**Kick-off: redundant power supply module for network switches**

Our switches have one built-in supply, and when it fails the network goes down. Customers want a separate module that keeps a switch running and can be replaced while the switch works. We expect to sell 4,000 a year. It is a mid-priced accessory, so cost matters, but not ahead of safety.

**Electrical**
- Output: 12 V DC within 5%, up to 130 W without a break. The switch's own supply feeds its load through a diode. The module must take over without a gap, and a dead module must not load the switch.
- Input: 100 to 240 V, 50/60 Hz, through a standard C13 cord, 2 A at most. It rides through 10 ms without mains.
- Both cords plug in at the rear. Neither may work loose, and the DC plug must not fit the wrong way round.

**Rack chassis (existing) or shelf**
- Front space per module: 202 wide, 44 mm high. The next module's space adjoins it.
- The body slides on a shelf floor 1.8 mm above the lower edge of that space, through an opening 177 mm wide. The shelf is open above and behind.
- Two M3 threads, 186.6 mm apart, 20.2 mm above the shelf floor, hold the module.
- Depth over everything: 225 mm. Mass: 1.6 kg at most.

**Use**
- Rooms from 0 to 45 °C.
- Swapped by hand from the front, with no tools and no loose parts. Allow a 50 N pull on the module, and 100 N when a plug is pushed in.
- The front shows whether the output is good, and warns of a fault that would soon stop it. It has no air openings.

**Safety**
- IEC 62368-1.
- 0.1 ohm at most from the inlet's earth pin to any metal that can be touched.
- No opening may let a 5 mm ball through.

Processes and suppliers are open.

---

## What the bay and the load leave us

I rate the output at 150 W, 12.5 A, which is 15% above the largest switch. At about 88% efficiency the module draws 150 / 0.88 = 170 W and sheds 20 W.

The body is 175 wide, which leaves 1 mm a side in the opening, and 42 high. With sheets of 1.0 mm below and 1.2 mm above, the height inside is 39.8 mm. This settles the fan, the capacitor and the way the boards lie.

The load cases are 100 N on either rear connector, 50 N pulling at the front, and full load at 45 °C.

## Main choices

| Question | Chosen | Rejected, and why |
|---|---|---|
| Mains stage | Boost stage that draws a sine-shaped current: 170 W / 100 V = 1.7 A | Rectifier and capacitor alone, power factor about 0.6: at 130 W, 148 / (100 × 0.6) = 2.5 A, over the 2 A limit |
| Blocking a dead module | Transistor worked as an ideal diode | Schottky diode: 12.5 A × 0.45 V = 5.6 W of heat |
| Cooling | Fan | Closed case: 18 W / (0.065 m² × 8 W/m²K) = 35 K, so a case near 80 °C, too hot to pull out by hand |
| Front panel | Folded down from the cover's roof | Separate panel: one more piece, and a joint between the thumbscrews and the body |
| DC outlet | Socket on a tongue of the power board | Socket on the wall: six more crimped leads to carry 12.5 A |

## Conversion and hold-up

The boost stage charges a 120 µF capacitor to 395 V. A resonant half-bridge and a transformer make 12 V, and two transistors rectify it. The half-bridge stops at 314 V, so the capacitor gives ½ × 120 µF × (395² − 314²) = 3.4 J. At 160 W that lasts about 21 ms, or 17 ms with a capacitor 20% low. The can is 25 tall; there are 33.2 mm between board and roof.

The two controllers sit on upright cards, 32 × 24, beside their transistors. They can be tested at low voltage before they join the mains side. Each header leaves out one of its ten pins, which sets the pins on either side of the gap 5.08 mm apart, centre to centre.

## One flat board, cut round the fan and inlet

The power board is 160 wide and 120 deep. The inlet and the fan stand behind it, where a full rectangle would run into both. A 50 mm wide tongue passes the fan and brings the DC socket to the rear wall. The socket clears its window by 0.75 mm, so the board takes the plug's push. Two of the board's seven screws sit on the tongue, either side of the socket. Three contacts per pole carry 4.2 A each, against a rating of 9 A.

## Air through a closed front

The faceplate overhangs the body by 12.5 mm a side, so air can reach the sides even with a module next door. Each side has 40 holes of 4.5 mm, above the tray's flanges. Carrying off 20 W at a 15 K rise takes 20 / (1.11 × 1005 × 0.015) = 1.2 l/s.

A 40 mm fan does not fit in 39.8 mm; a 38 mm one does. It moves 4.2 l/s in free air and builds 70 Pa. If only the 18 outer holes of its grille carried the flow, six of them partly covered by the fan's frame, the air would pass at 4.4 m/s and lose about 30 Pa.

The mains-side heat sink takes at most 4.2 W and the output-side one 2 W. Both are cut from one finned section.

## A case of two folded sheets

The tray is the floor and the rear wall, with three flanges 14 high. The cover is the roof, the sides and the faceplate. There is 0.3 mm of play between them, and dimples every 30 mm bridge it, so that bare zinc touches bare zinc.

Six countersunk screws hold the sides. They must be flush to pass the bay: the heads are 0.7 deep, which leaves 0.5 of the 1.2 mm sheet under them. Two screws with toothed washers join the rear wall to a lip on the cover and earth it.

Sheet of 1.5 mm throughout would add about 0.3 kg and bring the module to 1.7 kg, over the limit.

The 50 N pull acts 21 mm below the roof. If only 40 mm of the fold at each end carried it, the stress would be 1,060 N·mm / (80 × 1.2² / 6) = 55 MPa.

## Hands and cords

Two bought captive screws are clinched into the faceplate. At rest their points are flush with its back, so they do not catch on the chassis. Pushed in, they travel 3.5 mm. They float 0.3 mm each way to find the threads, and their knobs serve as handles.

The inlet has a notch for a latching cord. Any other cord is tied to a small bridge lanced out of the rear wall.

Two green lamps show "output good" and "fan turning".

## Materials and processes at 4,000 a year

| Piece | Material | Process | What it asks of the shape |
|---|---|---|---|
| Tray, cover | Galvanised steel, S320GD of 1.0 mm and DX51D of 1.2 mm | Turret punch, edge brushing, press brake, powder coat outside only | Inside bend radius of one thickness, corner reliefs, clinched threads |
| Heat sinks | Aluminium 6063-T6 | Extruded, sawn, drilled, tapped | One section, open gaps |
| Insulating sheet | Flame-retardant polycarbonate, 0.5 mm | Steel-rule die | No thin webs |
| Boards | FR4, 1.6 mm | Etched, placed, soldered | Creepage gaps, wide copper |

Punching and folding need only small turret tools, for the round corners, the dimples and the cord's bridge, which suits this volume. The fan, inlet, DC socket, magnetics, panel screws, fasteners and harnesses are bought.

## Order of assembly

1. Brush off the burrs that the punch leaves on both blanks, clinch in the nuts and fold them. Clinch in the standoffs and earth stud. Mask and coat, then clinch the panel screws into the cover and fill the reliefs at the ends of the faceplate's fold with silicone.
2. Screw the transistors to the sinks and the sinks to the power board. Add the cards and wound parts, and solder.
3. Stick down the insulating sheet. Fit the earth lead, inlet and light board.
4. Lower the power board 3 mm forward of its place, slide it back so the socket enters its window, and screw it down. Fit the fan and harnesses.
5. Lower the cover 3 mm forward, which clears the lamps, and slide it back. Drive the two earthing screws, then the six side screws.
6. Test earth, insulation and failover.

Stick-on feet for shelf use come loose in the box.

## Check against the brief

| Target | Verdict |
|---|---|
| Front space 202 × 44 | Met: 200 × 43.6, plus the coat |
| Opening 177 | Met: 175, plus the coat |
| Chassis threads | Met: 186.6 apart, 20.2 up |
| Depth 225 | Met: 203.7, from knobs to inlet flange |
| Mass 1.6 kg | Met: about 1.4 kg |
| 130 W at 12 V ± 5%, no gap, no back-feed | Rated 150 W; to be tested |
| Input 2 A | 1.7 A worked out; to be tested |
| 10 ms without mains | 17 to 21 ms worked out; to be tested |
| Full load at 45 °C, start at 0 °C | To be tested |
| Swap without tools or loose parts | Met; both cords are first unplugged at the rear |
| 50 N pull | 55 MPa worked out at the fold; to be tested |
| 100 N on plugs | 207 MPa worked out beside the inlet, against a yield of 320 MPa; to be tested |
| Cords held, DC plug keyed | Met: notch or tie, latching keyed socket |
| Status shown, no air openings in front | Met: silicone fills the relief at each end of the fold, which would leave a gap 1.3 wide |
| 5 mm ball | Met: air holes 4.5. The margin is thin above the DC socket, where the 7 × 5 gap for the latch narrows to 4.6 over the socket's ramp |
| Earth 0.1 ohm, IEC 62368-1 | To be tested |
| Cost | Not costed |

Weak spots:
- **Rear wall at the inlet.** Without help from its ears, the wall is held at the floor and at the earthing screws, 34 mm up. A push of 100 N at 16 mm then gives 100 × 16 × 18 / 34 = 847 N·mm. On the 24.6 mm of sheet left beside the opening that is 847 / 4.1 = 207 MPa, which may pass the yield of soft DX51D. The tray is therefore of galvanised S320GD, whose yield of at least 320 MPa is 320 / 207 = 1.5 times that stress. Its tight bends, its clinched parts and the cord's bridge have to be tried before release.
- **Fan failure.** The converter latches off when the output-side sink reaches about 90 °C, and stays off until the mains is cycled. With the fan running I estimate 80 °C there in a 45 °C room, so the margin is thin.
- **Mains side.** The filter, boost stage and half-bridge can only be proved together, on a first article.

design.py (build123d, millimetres) builds the pieces and their assembly, and ends with product, the parts list, where each made piece names the folder of its shop programs. Its other words: bodies: what moves as one, the first standing still; joins: how the copies of a body hold; joints: a tree, each at 0 in the pose drawn; stops: copies that meet at the end of a range; springs: their two ends; cables: drawn only; order: each copy with the way it comes from, and how far; show: about six seconds of the product at work; hosted: borne by the machine named in part_of; part_of: the larger machine; yearly: how many are made in a year; spec: the ratings, loads, sizes and flows of such a product; tools: tool points with their payload. Part 1 of 2:

FILE: design.py
"""Redundant power supply module for network switches: 100 to 240 V in, 12 V 12.5 A out."""
from math import sqrt

from build123d import *


# Case. y = 0 is the back of the faceplate, which seats on the rack chassis; heights run from the underside of the body.
# The faceplate is the front of the cover: one blank, folded down from the roof across the width of the body.
FACE_W, FACE_H, FACE_R = 200, 43.6, 5
BODY_W, BODY_D = 175, 189.5
BODY_H = 42  # level with the top of the faceplate; it slides on the floor of an open EIA-310 1U shelf
BODY_Z = FACE_H - BODY_H
SHEET, COVER_T, COVER_PLAY = 1.0, 1.2, 0.3  # each sheet is bent at a radius of its thickness; the play takes the scatter of the bends
TRAY_W = BODY_W - 2 * (COVER_T + COVER_PLAY)
FLANGE_H, CORNER_GAP, RELIEF = 14, 0.3, 0.5  # the tray's flanges and corners
CORNER, COVER_CORNER = 2 * SHEET + RELIEF, 2 * COVER_T + RELIEF
SLOT = 1.3  # width of the reliefs at the ends of the cover's folds
FOLD_W = BODY_W - 2 * SLOT
EAR_Z, EAR_H, EAR_RELIEF = 16, 22, 3  # the ears that tie the rear wall to the cover
SKIRT_Z, STEP_H, STEP_Y = 1, 16, 2.3  # the cover's sides: their lower edge, and the step where the faceplate's ears lie in the blank
M3, M3_PITCH, M3_CLEAR, CLINCH_D, WASHER_T = 3, 0.5, 3.6, 4.2, 0.5
NUT_INSET, COVER_SCREW_L, SMALL_HEAD_D, SMALL_HEAD_H = 8.5, 5, 5, 0.7  # flush, to pass the bay
FLANGE_SCREWS, EAR_SCREW_Z = [(11, NUT_INSET), (BODY_D / 2, NUT_INSET)], EAR_Z + EAR_H / 2  # y and z
SIDE_SCREWS = [*FLANGE_SCREWS, (BODY_D - NUT_INSET, EAR_SCREW_Z)]
COVER_SCREWS = [Pos(side * BODY_W / 2, y, z) * Rot(Y=90 * side) for side in (-1, 1) for y, z in SIDE_SCREWS]

# The cords, a releasable tie and four stick-on rubber feet for use on a shelf come loose in the box

# Seams: every lap is bare zinc, and dimples on the tray's flanges bridge its play. The cover slides back over the lights until its lip
# meets the inside of the rear wall, where two screws with toothed washers earth it
LIP_W, LIP_H, LIP_GAP, LIP_REAR = BODY_W - 2 * (COVER_CORNER + SLOT), 13, 42, BODY_D - SHEET
BOND_XS, BOND_Z = (-48, 64), 34
DIMPLE_D, DIMPLE_PITCH, DIMPLE_COUNT = 2, 30, 6
DIMPLES = [DIMPLE_PITCH * (i - (DIMPLE_COUNT - 1) / 2) for i in range(DIMPLE_COUNT)]
BOND_SCREWS = [Pos(x, BODY_D, BOND_Z) * Rot(X=-90) for x in BOND_XS]

# Air comes in through both sides, ahead of the line choke, and leaves through a grille behind the fan
VENT_D, VENT_PITCH, VENT_Y, VENT_Z, VENT_COLUMNS, VENT_ROWS = 4.5, 5.6, 18, 19, 10, 4
VENT_ROW = VENT_PITCH * sqrt(3) / 2
VENTS = [(VENT_Y + VENT_PITCH * (i + j % 2 / 2), VENT_Z + VENT_ROW * j) for i in range(VENT_COLUMNS) for j in range(VENT_ROWS)]
GRILLE = [(VENT_PITCH * (i + j / 2), VENT_ROW * j) for i in range(-3, 4) for j in range(-3, 4) if abs(i + j) <= 3]

# Captive panel screws, bought assembled; their z runs outward from the front of the faceplate. ISO M3 x 0.5 into the chassis
THUMB_X, THUMB_Z, RECESS_TURN = 93.3, BODY_H - FACE_H / 2, 30
KNOB_D, KNOB_TOP, KNOB_CHAMFER, HOLE_CHAMFER, KNURL_TEETH, KNURL_DEPTH = 10.4, 10, 0.5, 0.3, 44, 0.2
HEAD_D, CROSS_L, CROSS_W, CROSS_DEPTH, CONE_D = 6, 4.4, 1, 2, 3  # ISO 4757 recess No. 2
TRAVEL, POINT_L, KNOB_WALL, KNOB_BORE, KNOB_LIP_D, KNOB_LIP_T, SCREW_FLANGE_T, BOSS_H = 3.5, 0.5, 0.7, 8.6, 7.2, 0.5, 0.9, 1
FERRULE_D, FERRULE_BORE, FERRULE_RIM_D, FERRULE_RIM_T, GUIDE_D, FERRULE_HOLE = 6.6, 5.4, 8, 0.6, 3.6, 5.6  # the screw floats 0.3 each way
SPRING_SEAT, SPRING_D, SPRING_WIRE = 0.5, 4.8, 0.35
SCREW_SEAT = KNOB_TOP - KNOB_WALL - SCREW_FLANGE_T
FERRULE_TOP = SCREW_SEAT - TRAVEL
RIM_Z = FERRULE_TOP - FERRULE_RIM_T
SPRING_TOP = SCREW_SEAT - BOSS_H

# Mains inlet to IEC 60320 C14 and its earth point. A latching cord catches in its notch; any other is tied to the anchor
INLET_X, INLET_Z, INLET_SCREWS = -55, 16, 40
INLET_FLANGE, INLET_BODY, INLET_HOLE, LOCK_NOTCH = (50, 22, 3), (27, 19.5, 17), (27.5, 20), (6, 1, 3)
C14_RECESS, C14_KEY, C14_PIN, C14_PITCH, C14_OFFSET, EARTH_LEAD, TAB = (24.25, 16.3, 18), 4.5, (2, 4, 12), 14, 4, 3, (0.8, 4.8, 8)
C14_PINS = {"live": (-C14_PITCH / 2, -C14_OFFSET / 2), "neutral": (C14_PITCH / 2, -C14_OFFSET / 2), "earth": (0, C14_OFFSET / 2)}  # seen from the cord
ANCHOR_X, ANCHOR_L, ANCHOR_W, ANCHOR_H = -21, 14, 4, 2.5
STUD_AT, STUD_D, STUD_L, WASHER_D, WASHER_BORE, LUG_T, LUG_L = (-74, 156.5), 4, 10, 8, 4.3, 0.8, 16

# Clinched M3 nuts on the inner faces of the tray, for the cover and the mains inlet, and of the cover's lip
INLET_NUTS = [(INLET_X + side * INLET_SCREWS / 2, INLET_Z) for side in (-1, 1)]
TRAY_NUTS = [seat * Pos(0, 0, -COVER_T - COVER_PLAY - SHEET) * Rot(X=180) for seat in COVER_SCREWS]
TRAY_NUTS += [Pos(x, BODY_D - SHEET, z) * Rot(X=90) for x, z in INLET_NUTS]
LIP_NUTS = [Pos(x, LIP_REAR - COVER_T, BOND_Z) * Rot(X=90) for x in BOND_XS]

# Standard 38 mm fan, holes on a square of 30
FAN_X, FAN_Z, FAN_W, FAN_T, FAN_BORE, FAN_SCREWS, FAN_HOLE, FAN_CLEAR = 8, 21, 38, 20, 36, 30, 3, 3.8
HUB_D, STRUT_H, STATOR_D, STATOR_H, ROTOR_H, BLADES = 20, 3, 8, 14, 15, 7
LIP_SPANS = [(-LIP_W / 2, FAN_X - LIP_GAP / 2), (FAN_X + LIP_GAP / 2, LIP_W / 2)]

# Boards, each with its origin at its front left corner. A tongue of the power board reaches the rear wall beside the fan
BOARD_T, BOARD_R, BOARD_HOLE, STANDOFF_D, STANDOFF_H = 1.6, 2, 3.5, 5.4, 6
BOARD_TOP = STANDOFF_H + BOARD_T
POWER_AT, POWER_W, POWER_D, TONGUE_X, TONGUE_Y = (-80, 27.5), 160, 120, 110, 160
POWER_OUTLINE = [(0, 0), (POWER_W, 0), (POWER_W, TONGUE_Y), (TONGUE_X, TONGUE_Y), (TONGUE_X, POWER_D), (0, POWER_D)]
POWER_HOLES, TONGUE_HOLES = [(5, 5), (5, 115), (155, 5), (116, 114), (104, 27)], [(115, 153), (155, 153)]
LIGHT_AT, LIGHT_W, LIGHT_D, LIGHT_HOLES = (44, 2.8), 32, 20, [(4.5, 12), (27.5, 12)]
LIGHT_OUTLINE = [(0, 0), (LIGHT_W, 0), (LIGHT_W, LIGHT_D), (0, LIGHT_D)]
STANDOFFS = [(at[0] + x, at[1] + y) for at, holes in ((POWER_AT, POWER_HOLES + TONGUE_HOLES), (LIGHT_AT, LIGHT_HOLES)) for x, y in holes]
INSULATOR_T, INSULATOR_LAP, INSULATOR_HOLE = 0.5, 2, 6

# DC socket, a 2 x 4 power header at 4.2 pitch, with a notch over its window for the plug's latch
SOCKET_X, SOCKET_BODY, SOCKET_PITCH, SOCKET_ROWS, SOCKET_NOSE, SOCKET_PROUD = 49, (18, 12.8, 10), 4.2, 5.5, 13.9, 1
SOCKET_WINDOW, LATCH_WINDOW = (19.5, 11.5), (7, 10)
SOCKET_Z, LATCH_Z = BOARD_TOP + SOCKET_BODY[2] / 2, BOARD_TOP + SOCKET_BODY[2]

# Lights: two 3 mm lamps, fan below and power above; heights from the top of their board
LED_X, LED_D, LED_HOLE, LED_L, LED_HEIGHTS = 60, 3, 3.8, 4.2, (2.8, 7.9)
LED_FLANGE_D, LED_REACH, LED_LEADS, HOLDER_BODY = 3.8, (5.5, 8), 2.54, (5, 4.5, 11)
LED_NOTCH_W, LED_NOTCH_Z = 15, 7  # where they pass the tray's front flange

# Control cards of the boost and resonant stages. Each stands on the power board beside its transistors, on a right-angle header of ten ways
# at 2.54 whose eighth pin is left out for creepage; a card's origin is the middle of its lower edge
CARD_W, CARD_H, CARD_PITCH, CARD_WAYS, CARD_PIN_Z, CARD_HOLE = 32, 24, 2.54, 10, 4, 1
CARD_OUTLINE = [(-CARD_W / 2, 0), (CARD_W / 2, 0), (CARD_W / 2, CARD_H), (-CARD_W / 2, CARD_H)]
HEADER_PINS = [(CARD_PITCH * (i - (CARD_WAYS - 1) / 2), 0) for i in range(CARD_WAYS) if i != 7]
CARD_PINS = [(x, CARD_PIN_Z) for x, _ in HEADER_PINS]
BOOST_CARD, RESONANT_CARD = Pos(76, 15), Pos(96, 98.5) * Rot(Z=-90)
ON_HEADER = Pos(0, CARD_PITCH / 2 + BOARD_T) * Rot(X=90)

# Heat sinks of one extruded section, its device face at x = 0
SINK_W, SINK_WEB, SINK_FOOT, SINK_STEP, SINK_SCREW_X = 15, 4.5, 4.5, (1.5, 3), -9.5
FIN_T, FIN_PITCH, FIN_Z, FINS, SINK_R = 1.5, 5.5, 9, 4, 0.5
DEVICE_Z = FIN_Z + 1.5 * FIN_PITCH
PRIMARY_L, PRIMARY_DEVICES, PRIMARY_FEET = 64, (-24, -8, 8, 24), (-24, 24)
SECONDARY_L, SECONDARY_DEVICES, SECONDARY_FEET = 44, (-12, 12), (-16, 16)
PRIMARY_SINK, SECONDARY_SINK = Pos(76, 62), Pos(143, 52) * Rot(Z=180)
PRIMARY_SCREWS = [PRIMARY_SINK * Pos(SINK_SCREW_X, y) for y in PRIMARY_FEET]
SECONDARY_SCREWS = [SECONDARY_SINK * Pos(SINK_SCREW_X, y) for y in SECONDARY_FEET]

# Large leaded parts: their pins in order of number, and their seats on the boards
LEAD_L, TAB_T = BOARD_T + 1.2, 2.6
FET_PINS = [(2.7, -2.54), (6.5, 0), (2.7, 2.54)]  # TO-220F, the drain cranked out for creepage
DIODE_PINS = FET_PINS[::2]
BOBBIN_ROWS = 35
TRANSFORMER_PINS = [(-BOBBIN_ROWS / 2, y) for y in (15, 5, -10, -15)] + [(BOBBIN_ROWS / 2, y) for y in (-15, -10, -2.5, 2.5, 10, 15)]
BOOST_PINS = [(-7.5, -11), (7.5, 11), (7.5, -11), (-7.5, 11)]
LINE_PINS = [(-7.5, 5), (-7.5, -5), (7.5, 5), (7.5, -5)]
BULK_PINS = [(5, 0), (-5, 0)]
SOCKET_PINS = [(SOCKET_PITCH * (i - 1.5), -SOCKET_ROWS * j) for j in range(2) for i in range(4)]
SOCKET_PEGS = [(side * 1.5 * SOCKET_PITCH, 7.3) for side in (-1, 1)]
LED_PINS = [[(side * LED_LEADS / 2, reach) for side in (-1, 1)] for reach in LED_REACH]
SMALL_HOLE, DEVICE_HOLE, COIL_HOLE, SOCKET_HOLE, BULK_HOLE, PEG_D = 0.8, 1.4, 1.4, 1.8, 2, 3
BOOST_FET, BOOST_DIODE, HIGH_FET, LOW_FET = [PRIMARY_SINK * Pos(0, y) for y in PRIMARY_DEVICES]
RECTIFIERS = [SECONDARY_SINK * Pos(0, y) for y in SECONDARY_DEVICES]
TRANSFORMER, BOOST_CHOKE, LINE_CHOKE, BULK = Pos(113, 52), Pos(45, 46), Pos(17.5, 57), Pos(45, 81)
SOCKET = Pos(SOCKET_X - POWER_AT[0], BODY_D + SOCKET_PROUD - SOCKET_NOSE - POWER_AT[1])
LAMPS = Pos(LED_X - LIGHT_AT[0], 0)

# Harnesses, and the middle of each one's header on its board
MAINS_HEADER, FAN_HEADER, STATUS_HEADER, LIGHT_HEADER = (29, 113), (114.5, 136), (140, 10), (16, 15.5)
VH_PITCH, XH_PITCH, PH_PITCH, LOOP_H = 3.96, 2.5, 2, 24

UP = (Align.CENTER, Align.CENTER, Align.MIN)
DOWN = (Align.CENTER, Align.CENTER, Align.MAX)
FROM_EDGE = (Align.CENTER, Align.MIN)


def channel(width, height, sheet=SHEET):
    """Section of a sheet folded to a U that stands on y = 0."""
    with BuildSketch(mode=Mode.PRIVATE) as section:
        RectangleRounded(width, 2 * height, 2 * sheet, align=FROM_EDGE)
        offset(amount=-sheet, mode=Mode.SUBTRACT)
        Rectangle(width, height, align=FROM_EDGE, mode=Mode.INTERSECT)
    return section.sketch


def turned(outline):
    """Solid of revolution about z from (radius, z) corners."""
    with BuildPart(mode=Mode.PRIVATE) as body:
        with BuildSketch(Plane.XZ):
            Polygon(*outline, align=None)
        revolve(axis=Axis.Z)
    return body.part


def cross_recess(top, length, width, depth, cone):
    """What a cross-recess punch takes out of a head."""
    with BuildPart(mode=Mode.PRIVATE) as punch:
        with Locations((0, 0, top)):
            Box(length, width, depth, align=DOWN)
            Box(width, length, depth, align=DOWN)
            Cone(length / 4, length / 2, depth, align=DOWN, mode=Mode.INTERSECT)
            Cone(width / 2, cone / 2, depth, align=DOWN)
    return punch.part


def dimple():
    """What a dimple adds to the outer face of a sheet, and takes from the inner one."""
    return turned([(0, 0), (DIMPLE_D / 2 + COVER_PLAY, 0), (DIMPLE_D / 2, COVER_PLAY), (0, COVER_PLAY)])


def make_tray():
    span, middle = BODY_D - COVER_PLAY, (BODY_D + COVER_PLAY) / 2
    rear = Plane.XZ.offset(SHEET - BODY_D)  # inner face of the rear wall
    with BuildPart() as tray:
        with BuildSketch(Plane.YZ.shift_origin((0, middle, 0))):  # front flange and rear wall
            add(channel(span, BODY_H))
            Rectangle(span - 2 * CORNER, 2 * SHEET, mode=Mode.SUBTRACT)
            with Locations((-span / 2, FLANGE_H)):
                Rectangle(span, BODY_H, align=FROM_EDGE, mode=Mode.SUBTRACT)
        extrude(amount=TRAY_W / 2, both=True)
        with BuildSketch(Plane.XZ.offset(-middle)):  # floor and side flanges
            add(channel(TRAY_W, FLANGE_H))
        extrude(amount=span / 2 - SHEET - CORNER_GAP, both=True)
        with Locations((0, middle)), GridLocations(TRAY_W, span, 2, 2):  # reliefs of the corners
            Box(2 * CORNER, 2 * CORNER, 2 * CORNER, mode=Mode.SUBTRACT)
        with Locations((0, BODY_D, EAR_Z - EAR_RELIEF)), GridLocations(TRAY_W, 0, 2, 1):  # reliefs of the ears
            Box(2 * CORNER, 2 * SHEET, BODY_H, align=UP, mode=Mode.SUBTRACT)
        with BuildSketch(Plane.XY.offset(EAR_Z)), Locations(Pos(0, BODY_D) * Rot(Z=180)):  # ears
            add(channel(TRAY_W, FLANGE_H))
        extrude(amount=EAR_H)
        with Locations((LED_X, COVER_PLAY, LED_NOTCH_Z)):
            Box(LED_NOTCH_W, 2 * SHEET, FLANGE_H, align=UP, mode=Mode.SUBTRACT)
        with Locations([Pos(side * TRAY_W / 2, middle + y, NUT_INSET) * Rot(Y=90 * side) for side in (-1, 1) for y in DIMPLES]
                       + [Pos(x, COVER_PLAY, NUT_INSET) * Rot(X=90) for x in DIMPLES]):
            add(dimple())
            add(Pos(0, 0, -SHEET) * dimple(), mode=Mode.SUBTRACT)
        with BuildSketch():  # seats of the clinched standoffs and the earth stud
            with Locations(STANDOFFS):
                Circle(STANDOFF_D / 2)
            with Locations(STUD_AT):
                Circle(STUD_D / 2)
        extrude(amount=SHEET, mode=Mode.SUBTRACT)
        with BuildSketch(rear):
            for at, window in (((INLET_X, INLET_Z), INLET_HOLE), ((ANCHOR_X, INLET_Z), (ANCHOR_W, ANCHOR_L)),
                               ((SOCKET_X, SOCKET_Z), SOCKET_WINDOW), ((SOCKET_X, LATCH_Z), LATCH_WINDOW)):
                with Locations(at):
                    Rectangle(*window)
            with Locations((FAN_X, FAN_Z)):
                with Locations(GRILLE):
                    Circle(VENT_D / 2)
                with GridLocations(FAN_SCREWS, FAN_SCREWS, 2, 2):
                    Circle(FAN_CLEAR / 2)
        extrude(amount=-SHEET, mode=Mode.SUBTRACT)
        with BuildSketch(Plane((ANCHOR_X, BODY_D, INLET_Z), x_dir=(0, 0, 1), z_dir=(-1, 0, 0))):  # the anchor, a lanced bridge
            foot, top = ANCHOR_L / 2, ANCHOR_L / 2 - ANCHOR_H
            arch = [(-foot, 0), (-top, ANCHOR_H), (top, ANCHOR_H), (foot, 0)]
            Polygon(*[(x, y - SHEET) for x, y in arch], *arch[::-1], align=None)
        extrude(amount=ANCHOR_W / 2, both=True)
        with Locations(TRAY_NUTS):
            Hole(CLINCH_D / 2, SHEET)
        with Locations(BOND_SCREWS):
            Hole(M3_CLEAR / 2, SHEET)
    return tray.part


def fold(height, reach):
    """Section of a flange that hangs from the cover's roof, which runs toward +x; the origin is where their outer faces meet."""
    with BuildSketch(mode=Mode.PRIVATE) as section:
        with Locations(Pos(BODY_D / 2, 0) * Rot(Z=180)):
            add(channel(BODY_D, height, COVER_T))
        Rectangle(2 * reach, 2 * height, mode=Mode.INTERSECT)
    return section.sketch


def make_cover():
    with BuildPart() as cover:
        with BuildSketch(Plane((0, CORNER_GAP, BODY_H), x_dir=(1, 0, 0), z_dir=(0, 1, 0))):  # roof and sides
            add(channel(BODY_W, BODY_H - SKIRT_Z, COVER_T))
        extrude(amount=BODY_D - CORNER_GAP)
        with BuildSketch(Plane.XY.offset(BODY_H)):  # the roof ends at its folds, but for a tongue over the fan
            with Locations((0, LIP_REAR)):
                Rectangle(LIP_W + 2 * SLOT, 2 * COVER_CORNER)
            with Locations((FAN_X, LIP_REAR - CORNER_GAP)):
                Rectangle(LIP_GAP - 2 * SLOT, COVER_CORNER, align=(Align.CENTER, Align.MAX), mode=Mode.SUBTRACT)
            Rectangle(BODY_W, 2 * COVER_T)
        extrude(amount=-STEP_H, mode=Mode.SUBTRACT)
        with BuildSketch(Plane.XZ):  # faceplate
            with Locations((0, THUMB_Z)):
                RectangleRounded(FACE_W, FACE_H, FACE_R)
                with GridLocations(2 * THUMB_X, 0, 2, 1):
                    Circle(FERRULE_HOLE / 2, mode=Mode.SUBTRACT)
            with Locations((0, BODY_H)):
                Rectangle(BODY_W, 2 * COVER_CORNER, mode=Mode.SUBTRACT)
            with Locations([(LED_X, BOARD_TOP + h) for h in LED_HEIGHTS]):
                Circle(LED_HOLE / 2, mode=Mode.SUBTRACT)
        extrude(amount=COVER_T)
        with BuildSketch(Plane((0, -COVER_T, BODY_H), x_dir=(0, 1, 0), z_dir=(1, 0, 0))):  # its fold
            add(fold(COVER_CORNER, 2 * COVER_T))
        extrude(amount=FOLD_W / 2, both=True)
        with Locations((0, STEP_Y - SLOT / 2, BODY_H)), GridLocations(BODY_W, 0, 2, 1):  # the sides step back from its ears
            Box(2 * COVER_CORNER, SLOT, STEP_H, align=DOWN, mode=Mode.SUBTRACT)
        for left, right in LIP_SPANS:  # the lip, parted for the fan
            with BuildSketch(Plane((right, LIP_REAR, BODY_H), x_dir=(0, -1, 0), z_dir=(-1, 0, 0))):
                add(fold(LIP_H, COVER_CORNER))
            extrude(amount=right - left)
        with BuildSketch(Plane.YZ), Locations(VENTS):
            Circle(VENT_D / 2)
        extrude(amount=BODY_W, both=True, mode=Mode.SUBTRACT)
        with Locations(COVER_SCREWS):
            CounterSinkHole(M3_CLEAR / 2, SMALL_HEAD_D / 2, depth=COVER_T, counter_sink_angle=90)
        with Locations(LIP_NUTS):
            Hole(CLINCH_D / 2, COVER_T)
    return cover.part


def make_insulator():
    with BuildPart() as sheet:
        with BuildSketch():
            with Locations((POWER_W / 2, POWER_D / 2)):
                RectangleRounded(POWER_W + 2 * INSULATOR_LAP, POWER_D + 2 * INSULATOR_LAP, BOARD_R)
            with Locations(POWER_HOLES):
                Circle(INSULATOR_HOLE / 2, mode=Mode.SUBTRACT)
        extrude(amount=INSULATOR_T)
    return sheet.part

def sink_section():
    step_x, step_z = SINK_STEP  # the foot stands back from the devices' leads
    with BuildSketch(mode=Mode.PRIVATE) as section:
        Rectangle(SINK_WEB, FIN_Z + (FINS - 1) * FIN_PITCH, align=(Align.MAX, Align.MIN))
        Rectangle(SINK_W, SINK_FOOT, align=(Align.MAX, Align.MIN))
        with Locations([(-SINK_W / 2, FIN_Z + i * FIN_PITCH) for i in range(FINS)]):
            Rectangle(SINK_W, FIN_T)
        Polygon((0, 0), (0, step_z), (-step_x, step_z - step_x), (-step_x, 0), align=None, mode=Mode.SUBTRACT)
        fillet(section.vertices(), SINK_R)
    return section.sketch


def heat_sink(length, devices, feet):
    with BuildPart() as sink:
        with BuildSketch(Plane.XZ):
            add(sink_section())
        extrude(amount=length / 2, both=True)
        with Locations([Pos(0, y, DEVICE_Z) * Rot(Y=90) for y in devices]):  # tapped M3
            Hole(M3 / 2, SINK_WEB + 1)
        with Locations([(SINK_SCREW_X, y) for y in feet]):  # tapped M3
            Cylinder(M3 / 2, SINK_FOOT, align=UP, mode=Mode.SUBTRACT)
    return sink.part


def make_primary_heat_sink():
    return heat_sink(PRIMARY_L, PRIMARY_DEVICES, PRIMARY_FEET)


def make_secondary_heat_sink():
    return heat_sink(SECONDARY_L, SECONDARY_DEVICES, SECONDARY_FEET)


def bare_board(outline, holes):
    """holes: seats, the pins about each seat, and their drill."""
    with BuildPart() as board:
        with BuildSketch() as shape:
            Polygon(*outline, align=None)
            fillet(shape.vertices(), BOARD_R)
            for seats, pins, hole in holes:
                with Locations(seats), Locations(pins):
                    Circle(hole / 2, mode=Mode.SUBTRACT)
        extrude(amount=BOARD_T)
    return board.part


def make_power_board():
    return bare_board(POWER_OUTLINE, [
        (POWER_HOLES + TONGUE_HOLES + PRIMARY_SCREWS + SECONDARY_SCREWS, [(0, 0)], BOARD_HOLE),
        ([BOOST_FET, HIGH_FET, LOW_FET, *RECTIFIERS], FET_PINS, DEVICE_HOLE), ([BOOST_DIODE], DIODE_PINS, DEVICE_HOLE),
        ([TRANSFORMER], TRANSFORMER_PINS, COIL_HOLE), ([BOOST_CHOKE], BOOST_PINS, COIL_HOLE), ([LINE_CHOKE], LINE_PINS, COIL_HOLE),
        ([BULK], BULK_PINS, BULK_HOLE), ([SOCKET], SOCKET_PINS, SOCKET_HOLE), ([SOCKET], SOCKET_PEGS, PEG_D),
        ([BOOST_CARD, RESONANT_CARD], HEADER_PINS, CARD_HOLE)])


def make_boost_card():
    return bare_board(CARD_OUTLINE, [([Pos()], CARD_PINS, CARD_HOLE)])


def make_resonant_card():
    return make_boost_card()


def make_light_board():
    return bare_board(LIGHT_OUTLINE, [(LIGHT_HOLES, [(0, 0)], BOARD_HOLE), *[([LAMPS], pins, SMALL_HOLE) for pins in LED_PINS]])


# Bought parts. Those that are soldered stand on z = 0, the top of their board.
def make_thumb_screw():
    tip, shoulder = -COVER_T, SCREW_SEAT + SCREW_FLANGE_T
    with BuildPart() as screw:  # at rest its point is flush with the back of the faceplate
        add(turned([(0, tip), (M3 / 2 - POINT_L, tip), (M3 / 2, tip + POINT_L), (M3 / 2, SPRING_TOP), (SPRING_D / 2, SPRING_TOP),
                    (SPRING_D / 2, SCREW_SEAT), (KNOB_BORE / 2, SCREW_SEAT), (KNOB_BORE / 2, shoulder), (HEAD_D / 2, shoulder),
                    (HEAD_D / 2, KNOB_TOP - HOLE_CHAMFER), (HEAD_D / 2 - HOLE_CHAMFER, KNOB_TOP), (0, KNOB_TOP)]))
        add(cross_recess(KNOB_TOP, CROSS_L, CROSS_W, CROSS_DEPTH, CONE_D), mode=Mode.SUBTRACT)
    return screw.part


def make_knob():
    bottom, roof = RIM_Z - KNOB_LIP_T, KNOB_TOP - KNOB_WALL
    with BuildPart() as knob:  # its lip catches under the ferrule's rim
        with Locations((0, 0, bottom)):
            Cylinder(KNOB_D / 2, KNOB_TOP - bottom, align=UP)
        chamfer(knob.edges().filter_by(GeomType.CIRCLE), KNOB_CHAMFER)
        with Locations((0, 0, RIM_Z)):
            Cylinder(KNOB_BORE / 2, roof - RIM_Z, align=UP, mode=Mode.SUBTRACT)
            Cylinder(KNOB_LIP_D / 2, KNOB_LIP_T, align=DOWN, mode=Mode.SUBTRACT)
        with Locations((0, 0, KNOB_TOP)):
            CounterSinkHole(HEAD_D / 2, HEAD_D / 2 + HOLE_CHAMFER, counter_sink_angle=90)
        with BuildSketch(Plane.XY.offset(bottom)), PolarLocations(KNOB_D / 2, KNURL_TEETH):  # straight knurl
            RegularPolygon(KNURL_DEPTH, 4)
        extrude(amount=KNOB_TOP, mode=Mode.SUBTRACT)
    return knob.part


def make_ferrule():
    return turned([(GUIDE_D / 2, -COVER_T), (FERRULE_HOLE / 2, -COVER_T), (FERRULE_HOLE / 2, 0), (FERRULE_D / 2, 0), (FERRULE_D / 2, RIM_Z),
                   (FERRULE_RIM_D / 2, RIM_Z), (FERRULE_RIM_D / 2, FERRULE_TOP), (FERRULE_BORE / 2, FERRULE_TOP),
                   (FERRULE_BORE / 2, SPRING_SEAT), (GUIDE_D / 2, SPRING_SEAT)])


def make_fold_seal():
    with BuildPart() as seal:  # silicone that fills the relief at an end of the faceplate's fold
        Box(SLOT, COVER_T, COVER_CORNER, align=DOWN)
    return seal.part


def leads(pins, hole, top=0):
    with BuildPart(mode=Mode.PRIVATE) as wires:
        with Locations([(x, y, -LEAD_L) for x, y in pins]):
            Cylinder(hole / 2 - 0.1, LEAD_L + top, align=UP)
    return wires.part


def make_to220(pins):
    foot = DEVICE_Z - 12.6
    with BuildPart() as device:
        with BuildSketch(Plane.XZ):
            Polygon((0, foot), (4.7, foot), (4.7, foot + 9.2), (TAB_T, foot + 9.2), (TAB_T, foot + 15.9), (0, foot + 15.9), align=None)
        extrude(amount=5.1, both=True)
        with Locations(Pos(0, 0, DEVICE_Z) * Rot(Y=90)):
            Cylinder(1.6, 10, mode=Mode.SUBTRACT)
        add(leads(DIODE_PINS, DEVICE_HOLE, foot))
        if len(pins) == 3:
            (back, _), (front, _) = pins[:2]
            add(leads(pins[1:2], DEVICE_HOLE, foot - 1.5))
            with Locations(((back + front) / 2, 0, foot - 1.5)):
                Box(front - back + DEVICE_HOLE, DEVICE_HOLE, 0.5)
            with Locations((back, 0, foot)):
                Box(0.5, 1, 1.5, align=DOWN)
    return device.part


def make_transformer():
    with BuildPart() as part:  # EER35 core lying on its bobbin
        with Locations((0, 0, 14)):
            Box(42, 35, 11.3)
            Box(30, 26, 11.3, mode=Mode.SUBTRACT)
            Cylinder(12, 30, rotation=(0, 90, 0))
        with GridLocations(BOBBIN_ROWS, 0, 2, 1):
            Box(6, 35, 9, align=UP)
        add(leads(TRANSFORMER_PINS, COIL_HOLE))
    return part.part


def make_boost_choke():
    with BuildPart() as part:  # PQ26/25 core standing on its bobbin
        Box(21, 26, 3, align=UP)
        with Locations((0, 0, 15.5)):
            Box(26.5, 19, 25)
            Box(22, 19, 16, mode=Mode.SUBTRACT)
            Cylinder(10.5, 16)
        add(leads(BOOST_PINS, COIL_HOLE))
    return part.part


def make_line_choke():
    with BuildPart() as part:  # wound ring core on a base
        Box(22, 15, 3, align=UP)
        with BuildSketch(Plane.XZ), Locations((0, 13.5)):
            Circle(11)
            Circle(4, mode=Mode.SUBTRACT)
        extrude(amount=6, both=True)
        fillet(part.edges().filter_by(GeomType.CIRCLE).filter_by(lambda edge: edge.radius < 5), 2)
        add(leads(LINE_PINS, COIL_HOLE))
    return part.part


def make_bulk_capacitor():
    with BuildPart() as part:
        Cylinder(12.5, 25, align=UP)
        fillet(part.edges().filter_by(GeomType.CIRCLE), 1)
        add(leads(BULK_PINS, BULK_HOLE))
    return part.part


def make_dc_socket():
    width, length, height = SOCKET_BODY
    with BuildPart() as part:  # its mouth looks along +y
        with Locations((0, SOCKET_NOSE - length / 2)):
            Box(*SOCKET_BODY, align=UP)
        with BuildSketch(Plane.XZ.offset(-SOCKET_NOSE)) as cavities, Locations((0, height / 2)):
            with GridLocations(SOCKET_PITCH, SOCKET_PITCH, 4, 2):
                Rectangle(3.8, 3.8)
            keyed = cavities.faces().sort_by(Axis.Y).sort_by(Axis.X)
            chamfer([v for i in (0, 3, 5, 6) for v in keyed[i].vertices().group_by(Axis.Y)[0]], 0.9)
            with GridLocations(SOCKET_PITCH, SOCKET_PITCH, 4, 2):
                Rectangle(1.1, 1.1, mode=Mode.SUBTRACT)
        extrude(amount=10, mode=Mode.SUBTRACT)
        with BuildSketch(Plane.YZ):  # ramp for the plug's latch
            Polygon((SOCKET_NOSE - 4.4, height), (SOCKET_NOSE - 1, height), (SOCKET_NOSE - 4.4, height + 1.4), align=None)
        extrude(amount=1.7, both=True)
        for row, z in ((SOCKET_PINS[:4], (height - SOCKET_PITCH) / 2), (SOCKET_PINS[4:], (height + SOCKET_PITCH) / 2)):
            add(leads(row, SOCKET_HOLE, z + 0.8))
            with Locations([(x, y, z) for x, y in row]):
                Box(1.1, SOCKET_NOSE - length - row[0][1], 1.1, align=(Align.CENTER, Align.MIN, Align.CENTER))
        add(leads(SOCKET_PEGS, PEG_D))
    return part.part


def make_card_header():
    with BuildPart() as header:  # its card stands against the +y side
        Box(CARD_WAYS * CARD_PITCH, CARD_PITCH, CARD_PITCH, align=UP)
        add(leads(HEADER_PINS, CARD_HOLE, CARD_PIN_Z + CARD_HOLE / 2))
        with Locations(ON_HEADER * Pos(0, 0, BOARD_T)), Locations(CARD_PINS):
            Cylinder(CARD_HOLE / 2 - 0.15, CARD_PITCH / 2, align=UP)
            Cylinder(CARD_HOLE / 2 - 0.15, LEAD_L, align=DOWN)
    return header.part


def make_led(level):
    height, reach = LED_HEIGHTS[level], LED_REACH[level]
    with BuildPart() as led:  # looks along -y, its leads bent down behind the holder
        with Locations(Pos(0, 0, height) * Rot(X=90)):
            Cylinder(LED_D / 2, LED_L - LED_D / 2, align=UP)
            with Locations((0, 0, LED_L - LED_D / 2)):
                Sphere(LED_D / 2)
            Cylinder(LED_FLANGE_D / 2, 1, align=DOWN)
            with GridLocations(LED_LEADS, 0, 2, 1):
                Box(0.4, 0.4, reach, align=DOWN)
        add(leads(LED_PINS[level], SMALL_HOLE, height + 0.3))
    return led.part


def make_led_holder():
    with BuildPart() as holder:
        Box(*HOLDER_BODY, align=(Align.CENTER, Align.MIN, Align.MIN))
        with Locations([Pos(0, 0, h) * Rot(X=90) for h in LED_HEIGHTS]):
            CounterBoreHole(LED_D / 2 + 0.1, LED_FLANGE_D / 2, 1)
    return holder.part


def make_inlet():
    width, height, depth = C14_RECESS
    face = INLET_FLANGE[2]
    with BuildPart() as inlet:  # the flange bears on z = 0
        with BuildSketch():
            RectangleRounded(*INLET_FLANGE[:2], 6)
        extrude(amount=face)
        Box(*INLET_BODY, align=DOWN)
        with BuildSketch(Plane.XY.offset(face)) as recess:
            Rectangle(width, height)
            chamfer(recess.vertices().group_by(Axis.Y)[-1], C14_KEY)
        extrude(amount=-depth, mode=Mode.SUBTRACT)
        with Locations((0, -(height + LOCK_NOTCH[1]) / 2)):
            Box(*LOCK_NOTCH, align=DOWN, mode=Mode.SUBTRACT)
        for name, (x, y) in C14_PINS.items():  # earth is longer, and makes first
            with Locations((x, y, face - depth)):
                Box(*C14_PIN[:2], C14_PIN[2] + EARTH_LEAD * (name == "earth"), align=UP)
            with Locations((x, y, -INLET_BODY[2])):
                Box(*TAB, align=DOWN)
        with Locations((0, 0, face)), GridLocations(INLET_SCREWS, 0, 2, 1):
            CounterSinkHole(M3_CLEAR / 2, 2.8, counter_sink_angle=90)
    return inlet.part


def make_fan_frame():
    with BuildPart() as frame:  # blows toward -z; its outlet side bears on z = 0
        with BuildSketch():
            RectangleRounded(FAN_W, FAN_W, 3)
            Circle(FAN_BORE / 2, mode=Mode.SUBTRACT)
            with GridLocations(FAN_SCREWS, FAN_SCREWS, 2, 2):
                Circle(FAN_HOLE / 2, mode=Mode.SUBTRACT)
        extrude(amount=FAN_T)
        Cylinder(HUB_D / 2, STRUT_H, align=UP)
        Cylinder(STATOR_D / 2, STATOR_H, align=UP)
        with PolarLocations(FAN_BORE / 4 + 0.3, 4, 45):
            Box(FAN_BORE / 2, 1.5, STRUT_H, align=UP)
    return frame.part


def make_fan_rotor():
    with BuildPart() as rotor:  # flat blades
        with Locations((0, 0, (STRUT_H + FAN_T) / 2)):
            with PolarLocations((HUB_D + FAN_BORE) / 4, BLADES):
                Box(13, 0.9, 14, rotation=(35, 0, 0))
            Cylinder(FAN_BORE / 2 - 0.6, ROTOR_H, mode=Mode.INTERSECT)
            Cylinder(HUB_D / 2, ROTOR_H)
        Cylinder(STATOR_D / 2 + 0.05, STATOR_H + 0.1, align=UP, mode=Mode.SUBTRACT)
    return rotor.part


def make_pan_screw(d, length, head_d, head_h):
    head = [(head_d / 2, 0), (head_d / 2, head_h * 0.45), (head_d * 0.42, head_h * 0.8), (head_d * 0.29, head_h)]
    with BuildPart() as screw:
        add(turned([(0, -length), (d / 2 - 0.35, -length), (d / 2, 0.35 - length), (d / 2, 0), *head, (0, head_h)]))
        add(cross_recess(head_h, head_d * 0.55, 0.7, 1.4, 1.8), mode=Mode.SUBTRACT)
    return screw.part


def make_washer_screw(length, teeth=0):
    with BuildPart() as screw:
        Cylinder(M3, WASHER_T, align=UP)
        if teeth:
            with PolarLocations(M3, teeth):
                Box(1.4, 0.8, 2, mode=Mode.SUBTRACT)
        add(Pos(0, 0, WASHER_T) * make_pan_screw(M3, length, 5.6, 2.4))
    return screw.part


def make_flat_screw(length, head_d, head_h):
    with BuildPart() as screw:  # a low head is undercut: its cone ends before it meets the shank
        Cylinder(M3 / 2, length, align=DOWN)
        chamfer(screw.edges().sort_by(Axis.Z)[0], 0.35)
        Cone(head_d / 2 - head_h, head_d / 2, head_h, align=DOWN)
        add(cross_recess(0, head_d / 2, 0.6, 1, 1.8), mode=Mode.SUBTRACT)
    return screw.part


def make_sleeve(outside, bore, height):
    with BuildPart() as sleeve:
        Cylinder(outside / 2, height, align=UP)
        if bore:
            Hole(bore / 2)
    return sleeve.part


def make_clinch_nut():
    with BuildPart() as nut:
        Cylinder(3.15, 1.5, align=UP)
        Cylinder(CLINCH_D / 2, 0.9, align=DOWN)
        Hole(M3 / 2)
    return nut.part


def make_toothed_washer():
    with BuildPart() as washer:
        add(make_sleeve(WASHER_D, WASHER_BORE, WASHER_T))
        with PolarLocations(WASHER_D / 2, 8):
            Box(2, 1, 2, mode=Mode.SUBTRACT)
    return washer.part


def make_ring_lug():
    with BuildPart() as lug:
        Cylinder(WASHER_D / 2, LUG_T, align=UP)
        with Locations((LUG_L / 2, 0)):
            Box(LUG_L, 3, LUG_T, align=UP)
        with Locations(Pos(LUG_L, 0, 2) * Rot(Y=90)):
            Cylinder(2, 8, align=DOWN)
        Hole(WASHER_BORE / 2)
    return lug.part


def make_nut():
    with BuildPart() as nut:
        with BuildSketch():
            RegularPolygon(3.5, 6, major_radius=False)
            Circle(STUD_D / 2, mode=Mode.SUBTRACT)
        extrude(amount=3.2)
    return nut.part


CASE = Pos(0, 0, BODY_Z)
POWER, LIGHT = [CASE * Pos(*at, BOARD_TOP) for at in (POWER_AT, LIGHT_AT)]  # the boards' top faces
UNDER = Pos(0, 0, -BOARD_T)
THUMBS = [CASE * Pos(side * THUMB_X, -COVER_T, THUMB_Z) * Rot(X=90) for side in (-1, 1)]
FOLD_ENDS = [CASE * Pos(side * (BODY_W - SLOT) / 2, -COVER_T / 2, BODY_H) for side in (-1, 1)]
INLET = CASE * Pos(INLET_X, BODY_D, INLET_Z) * Rot(X=-90)  # earth pin down, next to the stud
FAN = CASE * Pos(FAN_X, BODY_D - SHEET, FAN_Z) * Rot(X=90)
EARTH = CASE * Pos(*STUD_AT, SHEET)
SINK_SEATS = [POWER * UNDER * seat * Rot(X=180) for seat in PRIMARY_SCREWS + SECONDARY_SCREWS]
DEVICE_SEATS = [POWER * seat * Pos(TAB_T, 0, DEVICE_Z) * Rot(Y=90) for seat in (BOOST_FET, BOOST_DIODE, HIGH_FET, LOW_FET, *RECTIFIERS)]
ON_WASHER = Pos(0, 0, WASHER_T)

if __name__ == "__main__":
    ferrule, thumb_screw, knob = make_ferrule(), make_thumb_screw(), make_knob()
    spring = make_sleeve(SPRING_D, SPRING_D - 2 * SPRING_WIRE, SPRING_TOP - SPRING_SEAT)
    mosfet, standoff, clinch_nut = make_to220(FET_PINS), make_sleeve(STANDOFF_D, M3, STANDOFF_H), make_clinch_nut()
    short_screw, long_screw, bond_screw = make_washer_screw(6), make_washer_screw(8), make_washer_screw(6, teeth=8)
    cover_screw, inlet_screw = make_flat_screw(COVER_SCREW_L, SMALL_HEAD_D, SMALL_HEAD_H), make_flat_screw(6, 5.6, 1.3)
    fan_screw, card_header, fold_seal = make_pan_screw(3.5, 9.5, 6.6, 2.9), make_card_header(), make_fold_seal()

    assembly = Compound(children=[
        CASE * make_tray(),  # Tray-1
        CASE * make_cover(),  # Cover-1
        *[CASE * seat * cover_screw for seat in COVER_SCREWS],  # Cover screw
        *[CASE * seat * bond_screw for seat in BOND_SCREWS],  # Bond screw
        *[CASE * seat * clinch_nut for seat in TRAY_NUTS + LIP_NUTS],  # Clinch nut
        *[seat * ferrule for seat in THUMBS],  # Ferrule
        *[seat * Pos(0, 0, SPRING_SEAT) * spring for seat in THUMBS],  # Spring
        *[seat * Rot(Z=-RECESS_TURN) * thumb_screw for seat in THUMBS],  # Thumb screw
        *[seat * knob for seat in THUMBS],  # Knob
        *[seat * fold_seal for seat in FOLD_ENDS],  # Fold seal
        *[CASE * Pos(x, y) * standoff for x, y in STANDOFFS],  # Standoff
        *[CASE * Pos(x, y, BOARD_TOP) * short_screw for x, y in STANDOFFS],  # Board screw
        CASE * Pos(*POWER_AT, SHEET) * make_insulator(),  # Insulator-1
        POWER * UNDER * make_power_board(),  # Power board-1
        POWER * PRIMARY_SINK * make_primary_heat_sink(),  # Primary heat sink-1
        POWER * SECONDARY_SINK * make_secondary_heat_sink(),  # Secondary heat sink-1
        *[seat * short_screw for seat in SINK_SEATS],  # Sink screw
        *[POWER * seat * mosfet for seat in (BOOST_FET, HIGH_FET, LOW_FET)],  # MOSFET
        POWER * BOOST_DIODE * make_to220(DIODE_PINS),  # Boost diode-1
        *[POWER * seat * mosfet for seat in RECTIFIERS],  # Rectifier
        *[seat * long_screw for seat in DEVICE_SEATS],  # Device screw
        POWER * TRANSFORMER * make_transformer(),  # Transformer-1
        POWER * BOOST_CHOKE * make_boost_choke(),  # Boost choke-1
        POWER * LINE_CHOKE * make_line_choke(),  # Line choke-1
        POWER * BULK * make_bulk_capacitor(),  # Bulk capacitor-1
        POWER * SOCKET * make_dc_socket(),  # DC socket-1
        *[POWER * seat * card_header for seat in (BOOST_CARD, RESONANT_CARD)],  # Card header
        POWER * BOOST_CARD * ON_HEADER * make_boost_card(),  # Boost card-1
        POWER * RESONANT_CARD * ON_HEADER * make_resonant_card(),  # Resonant card-1
        LIGHT * UNDER * make_light_board(),  # Light board-1
        LIGHT * LAMPS * make_led_holder(),  # Holder-1
        LIGHT * LAMPS * make_led(0),  # Lower LED-1
        LIGHT * LAMPS * make_led(1),  # Upper LED-1
        INLET * make_inlet(),  # Mains inlet-1
        *[INLET * Pos(side * INLET_SCREWS / 2, 0, INLET_FLANGE[2]) * inlet_screw for side in (-1, 1)],  # Inlet screw
        CASE * Pos(*STUD_AT) * make_sleeve(STUD_D, 0, STUD_L),  # Earth stud-1
        EARTH * make_toothed_washer(),  # Toothed washer-1
        EARTH * ON_WASHER * make_ring_lug(),  # Earth lug-1
        EARTH * ON_WASHER * Pos(0, 0, LUG_T) * make_nut(),  # Earth nut-1
        FAN * make_fan_frame(),  # Fan frame-1
        FAN * make_fan_rotor(),  # Fan rotor-1
        *[FAN * hole * Pos(0, 0, -SHEET) * Rot(X=180) * fan_screw for hole in GridLocations(FAN_SCREWS, FAN_SCREWS, 2, 2)],  # Fan screw
    ])


def copies(piece, first, last):
    return [f"{piece}-{n}" for n in range(first, last + 1)]


def put(names, way, travel=50):
    return {"put": names, "from": way, "travel": travel}


def point(seat, *at):
    return list((seat * Pos(*at)).position)


def wire(d, colour, *stations):
    return {"d": d, "finish": f"{colour} plastic", "through": [["case", at, way] for at, way in stations]}


def thread(start, end, male=True):
    return [{"male": male, "d": M3, "pitch": M3_PITCH, "from": [0, 0, start], "to": [0, 0, end]}]


def washer_screw(length, washer):
    return {"bought": f"pan head screw M3x{length}, cross recess, with captive {washer} washer", "material": "steel", "finish": "zinc steel",
            "threads": thread(0, WASHER_T - length)}


def pin(board, header, dx=0, dy=0, height=1):
    return point(board, header[0] + dx, header[1] + dy, height)


def tab(name):
    return point(INLET, *C14_PINS[name], -INLET_BODY[2] - TAB[2])


ABOVE, BELOW, FRONT, BACK, LEFT, RIGHT = [0, 0, 1], [0, 0, -1], [0, -1, 0], [0, 1, 0], [-1, 0, 0], [1, 0, 0]
SIDES, CARDS = {1: "left", 2: "right"}, {1: "Boost card-1", 2: "Resonant card-1"}
FAN_UNIT = "fan 38 x 20 12 V 1.5 W 9 CFM 70 Pa, with rotation signal"
PANEL_SCREW = "captive panel screw M3, spring-loaded, knurled knob, self-clinching"
LED_UNIT = "bi-level LED indicator, two green 3 mm LEDs in a nylon holder"
CASE_PAINT = "#505154 paint"

product = {
    "name": "Redundant power supply module 150 W 12 V",
    "yearly": 4000,
    "part_of": "1U rack chassis for two redundant supply modules",
    "pieces": {
        "Tray": {"folder": "tray", "material": "galvanised steel S320GD", "finish": CASE_PAINT},
        "Cover": {"folder": "cover", "material": "galvanised steel DX51D", "finish": CASE_PAINT},
        "Insulator": {"folder": "insulator", "material": "PC V0", "finish": "black plastic"},
        "Power board": {"folder": "power_board", "material": "FR4"},
        "Boost card": {"folder": "boost_card", "material": "FR4"},
        "Resonant card": {"folder": "resonant_card", "material": "FR4"},
        "Light board": {"folder": "light_board", "material": "FR4"},
        "Primary heat sink": {"folder": "primary_heat_sink", "material": "aluminium 6063-T6", "finish": "aluminium"},
        "Secondary heat sink": {"folder": "secondary_heat_sink", "material": "aluminium 6063-T6", "finish": "aluminium"},
        "MOSFET": {"bought": "MOSFET 600 V 0.29 ohm, insulated TO-220F, 1.2 W loss", "finish": "black plastic", "grams": 2},
        "Boost diode": {"bought": "ultrafast diode 600 V 8 A, insulated TO-220F, 0.6 W loss", "finish": "black plastic", "grams": 2},
        "Rectifier": {"bought": "MOSFET 60 V 5 milliohm, insulated TO-220F, 1 W loss", "finish": "black plastic", "grams": 2},
        "Transformer": {"bought": "resonant transformer EER35, 34:2:2:3 turns, 800 uH, leakage 100 uH, 4 kV", "finish": "#d9b92e plastic", "grams": 110},
        "Boost choke": {"bought": "PFC choke PQ26/25, 310 uH 5.5 A, with sense winding", "finish": "#d9b92e plastic", "grams": 60},
        "Line choke": {"bought": "common-mode choke 2 x 10 mH 3 A", "finish": "copper", "grams": 25},
        "Bulk capacitor": {"bought": "snap-in electrolytic capacitor 120 uF 450 V, 25 x 25", "finish": "#16325c plastic", "grams": 20},
        "DC socket": {"bought": "right-angle power header 2 x 4, 4.2 pitch, 9 A a contact, keyed and latching", "material": "PA6 V0",
                      "finish": "white plastic", "grams": 5},
        "Card header": {"bought": "right-angle pin header 1 x 10, 2.54 pitch, one pin left out", "material": "PBT-GF30 V0",
                        "finish": "black plastic", "grams": 0.8},
        "Holder": {"bought": LED_UNIT, "finish": "black plastic", "grams": 0.3},
        "Lower LED": {"bought": LED_UNIT, "finish": "#2c5a26 plastic", "grams": 0.1},
        "Upper LED": {"bought": LED_UNIT, "finish": "#2c5a26 plastic", "grams": 0.1},
        "Mains inlet": {"bought": "IEC 60320 C14 inlet 250 V 10 A, screw flange, with notch for a latching cord", "material": "PA6 V0",
                        "finish": "black plastic", "grams": 12},
        "Fan frame": {"bought": FAN_UNIT, "material": "PBT-GF30 V0", "finish": "black plastic", "grams": 20},
        "Fan rotor": {"bought": FAN_UNIT, "material": "PBT-GF30 V0", "finish": "black plastic", "grams": 10},
        "Ferrule": {"bought": PANEL_SCREW, "material": "steel", "finish": "nickel"},
        "Spring": {"bought": PANEL_SCREW, "material": "stainless steel 304", "finish": "stainless steel"},
        "Thumb screw": {"bought": PANEL_SCREW, "material": "stainless steel 304", "finish": "stainless steel", "hosted": True,
                        "threads": thread(SPRING_TOP, -COVER_T)},
        "Knob": {"bought": PANEL_SCREW, "material": "aluminium", "finish": "aluminium"},
        "Fold seal": {"bought": "neutral-cure silicone, black", "finish": "black plastic", "grams": 0.005},
        "Standoff": {"bought": "self-clinching standoff M3 x 6, body 5.4", "material": "steel", "finish": "zinc steel", "threads": thread(STANDOFF_H, 0, male=False)},
        "Clinch nut": {"bought": "CLINCH M3"},
        "Board screw": washer_screw(6, "spring"),
        "Sink screw": washer_screw(6, "spring"),
        "Device screw": washer_screw(8, "spring"),
        "Bond screw": washer_screw(6, "toothed"),
        "Inlet screw": {"bought": "countersunk screw ISO 7046 M3x6, cross recess", "material": "steel", "finish": "blackened steel", "threads": thread(-2, -6)},
        "Fan screw": {"bought": "TAPPING 3.5x9.5"},
        "Cover screw": {"bought": "countersunk screw M3x5, undercut head 5 x 0.7, cross recess", "material": "steel", "finish": "zinc steel",
                        "threads": thread(-COVER_T, -COVER_SCREW_L)},
        "Earth stud": {"bought": "STUD M4x10"},
        "Toothed washer": {"bought": "toothed lock washer DIN 6797 A 4.3", "material": "spring steel", "finish": "zinc steel"},
        "Earth lug": {"bought": "crimp ring terminal M4, 1.5 mm2", "material": "copper", "finish": "tin"},
        "Earth nut": {"bought": "ISO4032 M4"},
    },
    "bodies": {"case": ["Tray-1"], "rotor": ["Fan rotor-1"], **{f"{side} screw": [f"Thumb screw-{n}", f"Knob-{n}"] for n, side in SIDES.items()}},
    "joins": [
        ["Insulator-1", "Tray-1", "glue"],  # self-adhesive
        *[[name, "Tray-1", "press"] for name in copies("Standoff", 1, 9) + copies("Clinch nut", 1, 8) + ["Earth stud-1"]],  # clinched
        *[[name, "Cover-1", "press"] for name in copies("Ferrule", 1, 2) + copies("Clinch nut", 9, 10)],  # clinched
        *[[name, "Cover-1", "glue"] for name in copies("Fold seal", 1, 2)],  # cures in place
        *[[name, "Power board-1", "solder"] for name in copies("MOSFET", 1, 3) + copies("Rectifier", 1, 2) + copies("Card header", 1, 2)
          + ["Boost diode-1", "Transformer-1", "Boost choke-1", "Line choke-1", "Bulk capacitor-1", "DC socket-1"]],
        *[[name, "Power board-1", "glue"] for name in ("Transformer-1", "Boost choke-1", "Bulk capacitor-1", *CARDS.values())],  # neutral-cure silicone
        *[[f"Card header-{n}", card, "solder"] for n, card in CARDS.items()],
        ["Lower LED-1", "Light board-1", "solder"],
        ["Upper LED-1", "Light board-1", "solder"],
    ],
    "joints": [
        # Free, a thumbscrew slides and turns; in the chassis its thread leads it 0.5 a turn and holds it tight
        *[{"name": f"{side} thumbscrew", "type": "turn-slide", "on": "case", "moves": f"{side} screw", "at": point(THUMBS[n - 1], 0, 0, 0),
           "axis": BACK, "range": [0, TRAVEL]} for n, side in SIDES.items()],
        {"name": "fan", "type": "hinge", "on": "case", "moves": "rotor", "at": point(FAN, 0, 0, 0), "axis": BACK},
    ],
    "stops": [{"joint": f"{side} thumbscrew.slide", "at": at, "between": [f"{piece}-{n}", f"Ferrule-{n}"]}
              for n, side in SIDES.items() for at, piece in ((0, "Knob"), (TRAVEL, "Thumb screw"))],
    "springs": [{"copy": f"Spring-{n}", "from": ["case", point(THUMBS[n - 1], 0, 0, SPRING_SEAT)],
                 "to": [f"{side} screw", point(THUMBS[n - 1], 0, 0, SPRING_TOP)]} for n, side in SIDES.items()],
    "cables": [
        *[wire(2.4, colour, (tab(name), FRONT), (pin(POWER, MAINS_HEADER, side * VH_PITCH, 0, LOOP_H), BELOW), (pin(POWER, MAINS_HEADER, side * VH_PITCH), BELOW))
          for name, colour, side in (("live", "brown", -1), ("neutral", "blue", 1))],
        wire(2.6, "yellow-green", (tab("earth"), FRONT), (point(EARTH, LUG_L, 0, WASHER_T + 2), LEFT)),
        *[wire(1.2, colour, (point(FAN, FAN_W / 2, 0, FAN_T - 4 - 1.5 * n), RIGHT), (pin(POWER, FAN_HEADER, 0, (n - 1) * XH_PITCH), BELOW))
          for n, colour in enumerate(("black", "red", "yellow"))],
        *[wire(1.2, colour, (pin(POWER, STATUS_HEADER, shift), ABOVE), (pin(POWER, STATUS_HEADER, shift, -9, LOOP_H * 2 / 3), FRONT),
               (pin(LIGHT, LIGHT_HEADER, shift), BELOW)) for colour, shift in (("green", -PH_PITCH), ("white", 0), ("red", PH_PITCH))],
    ],
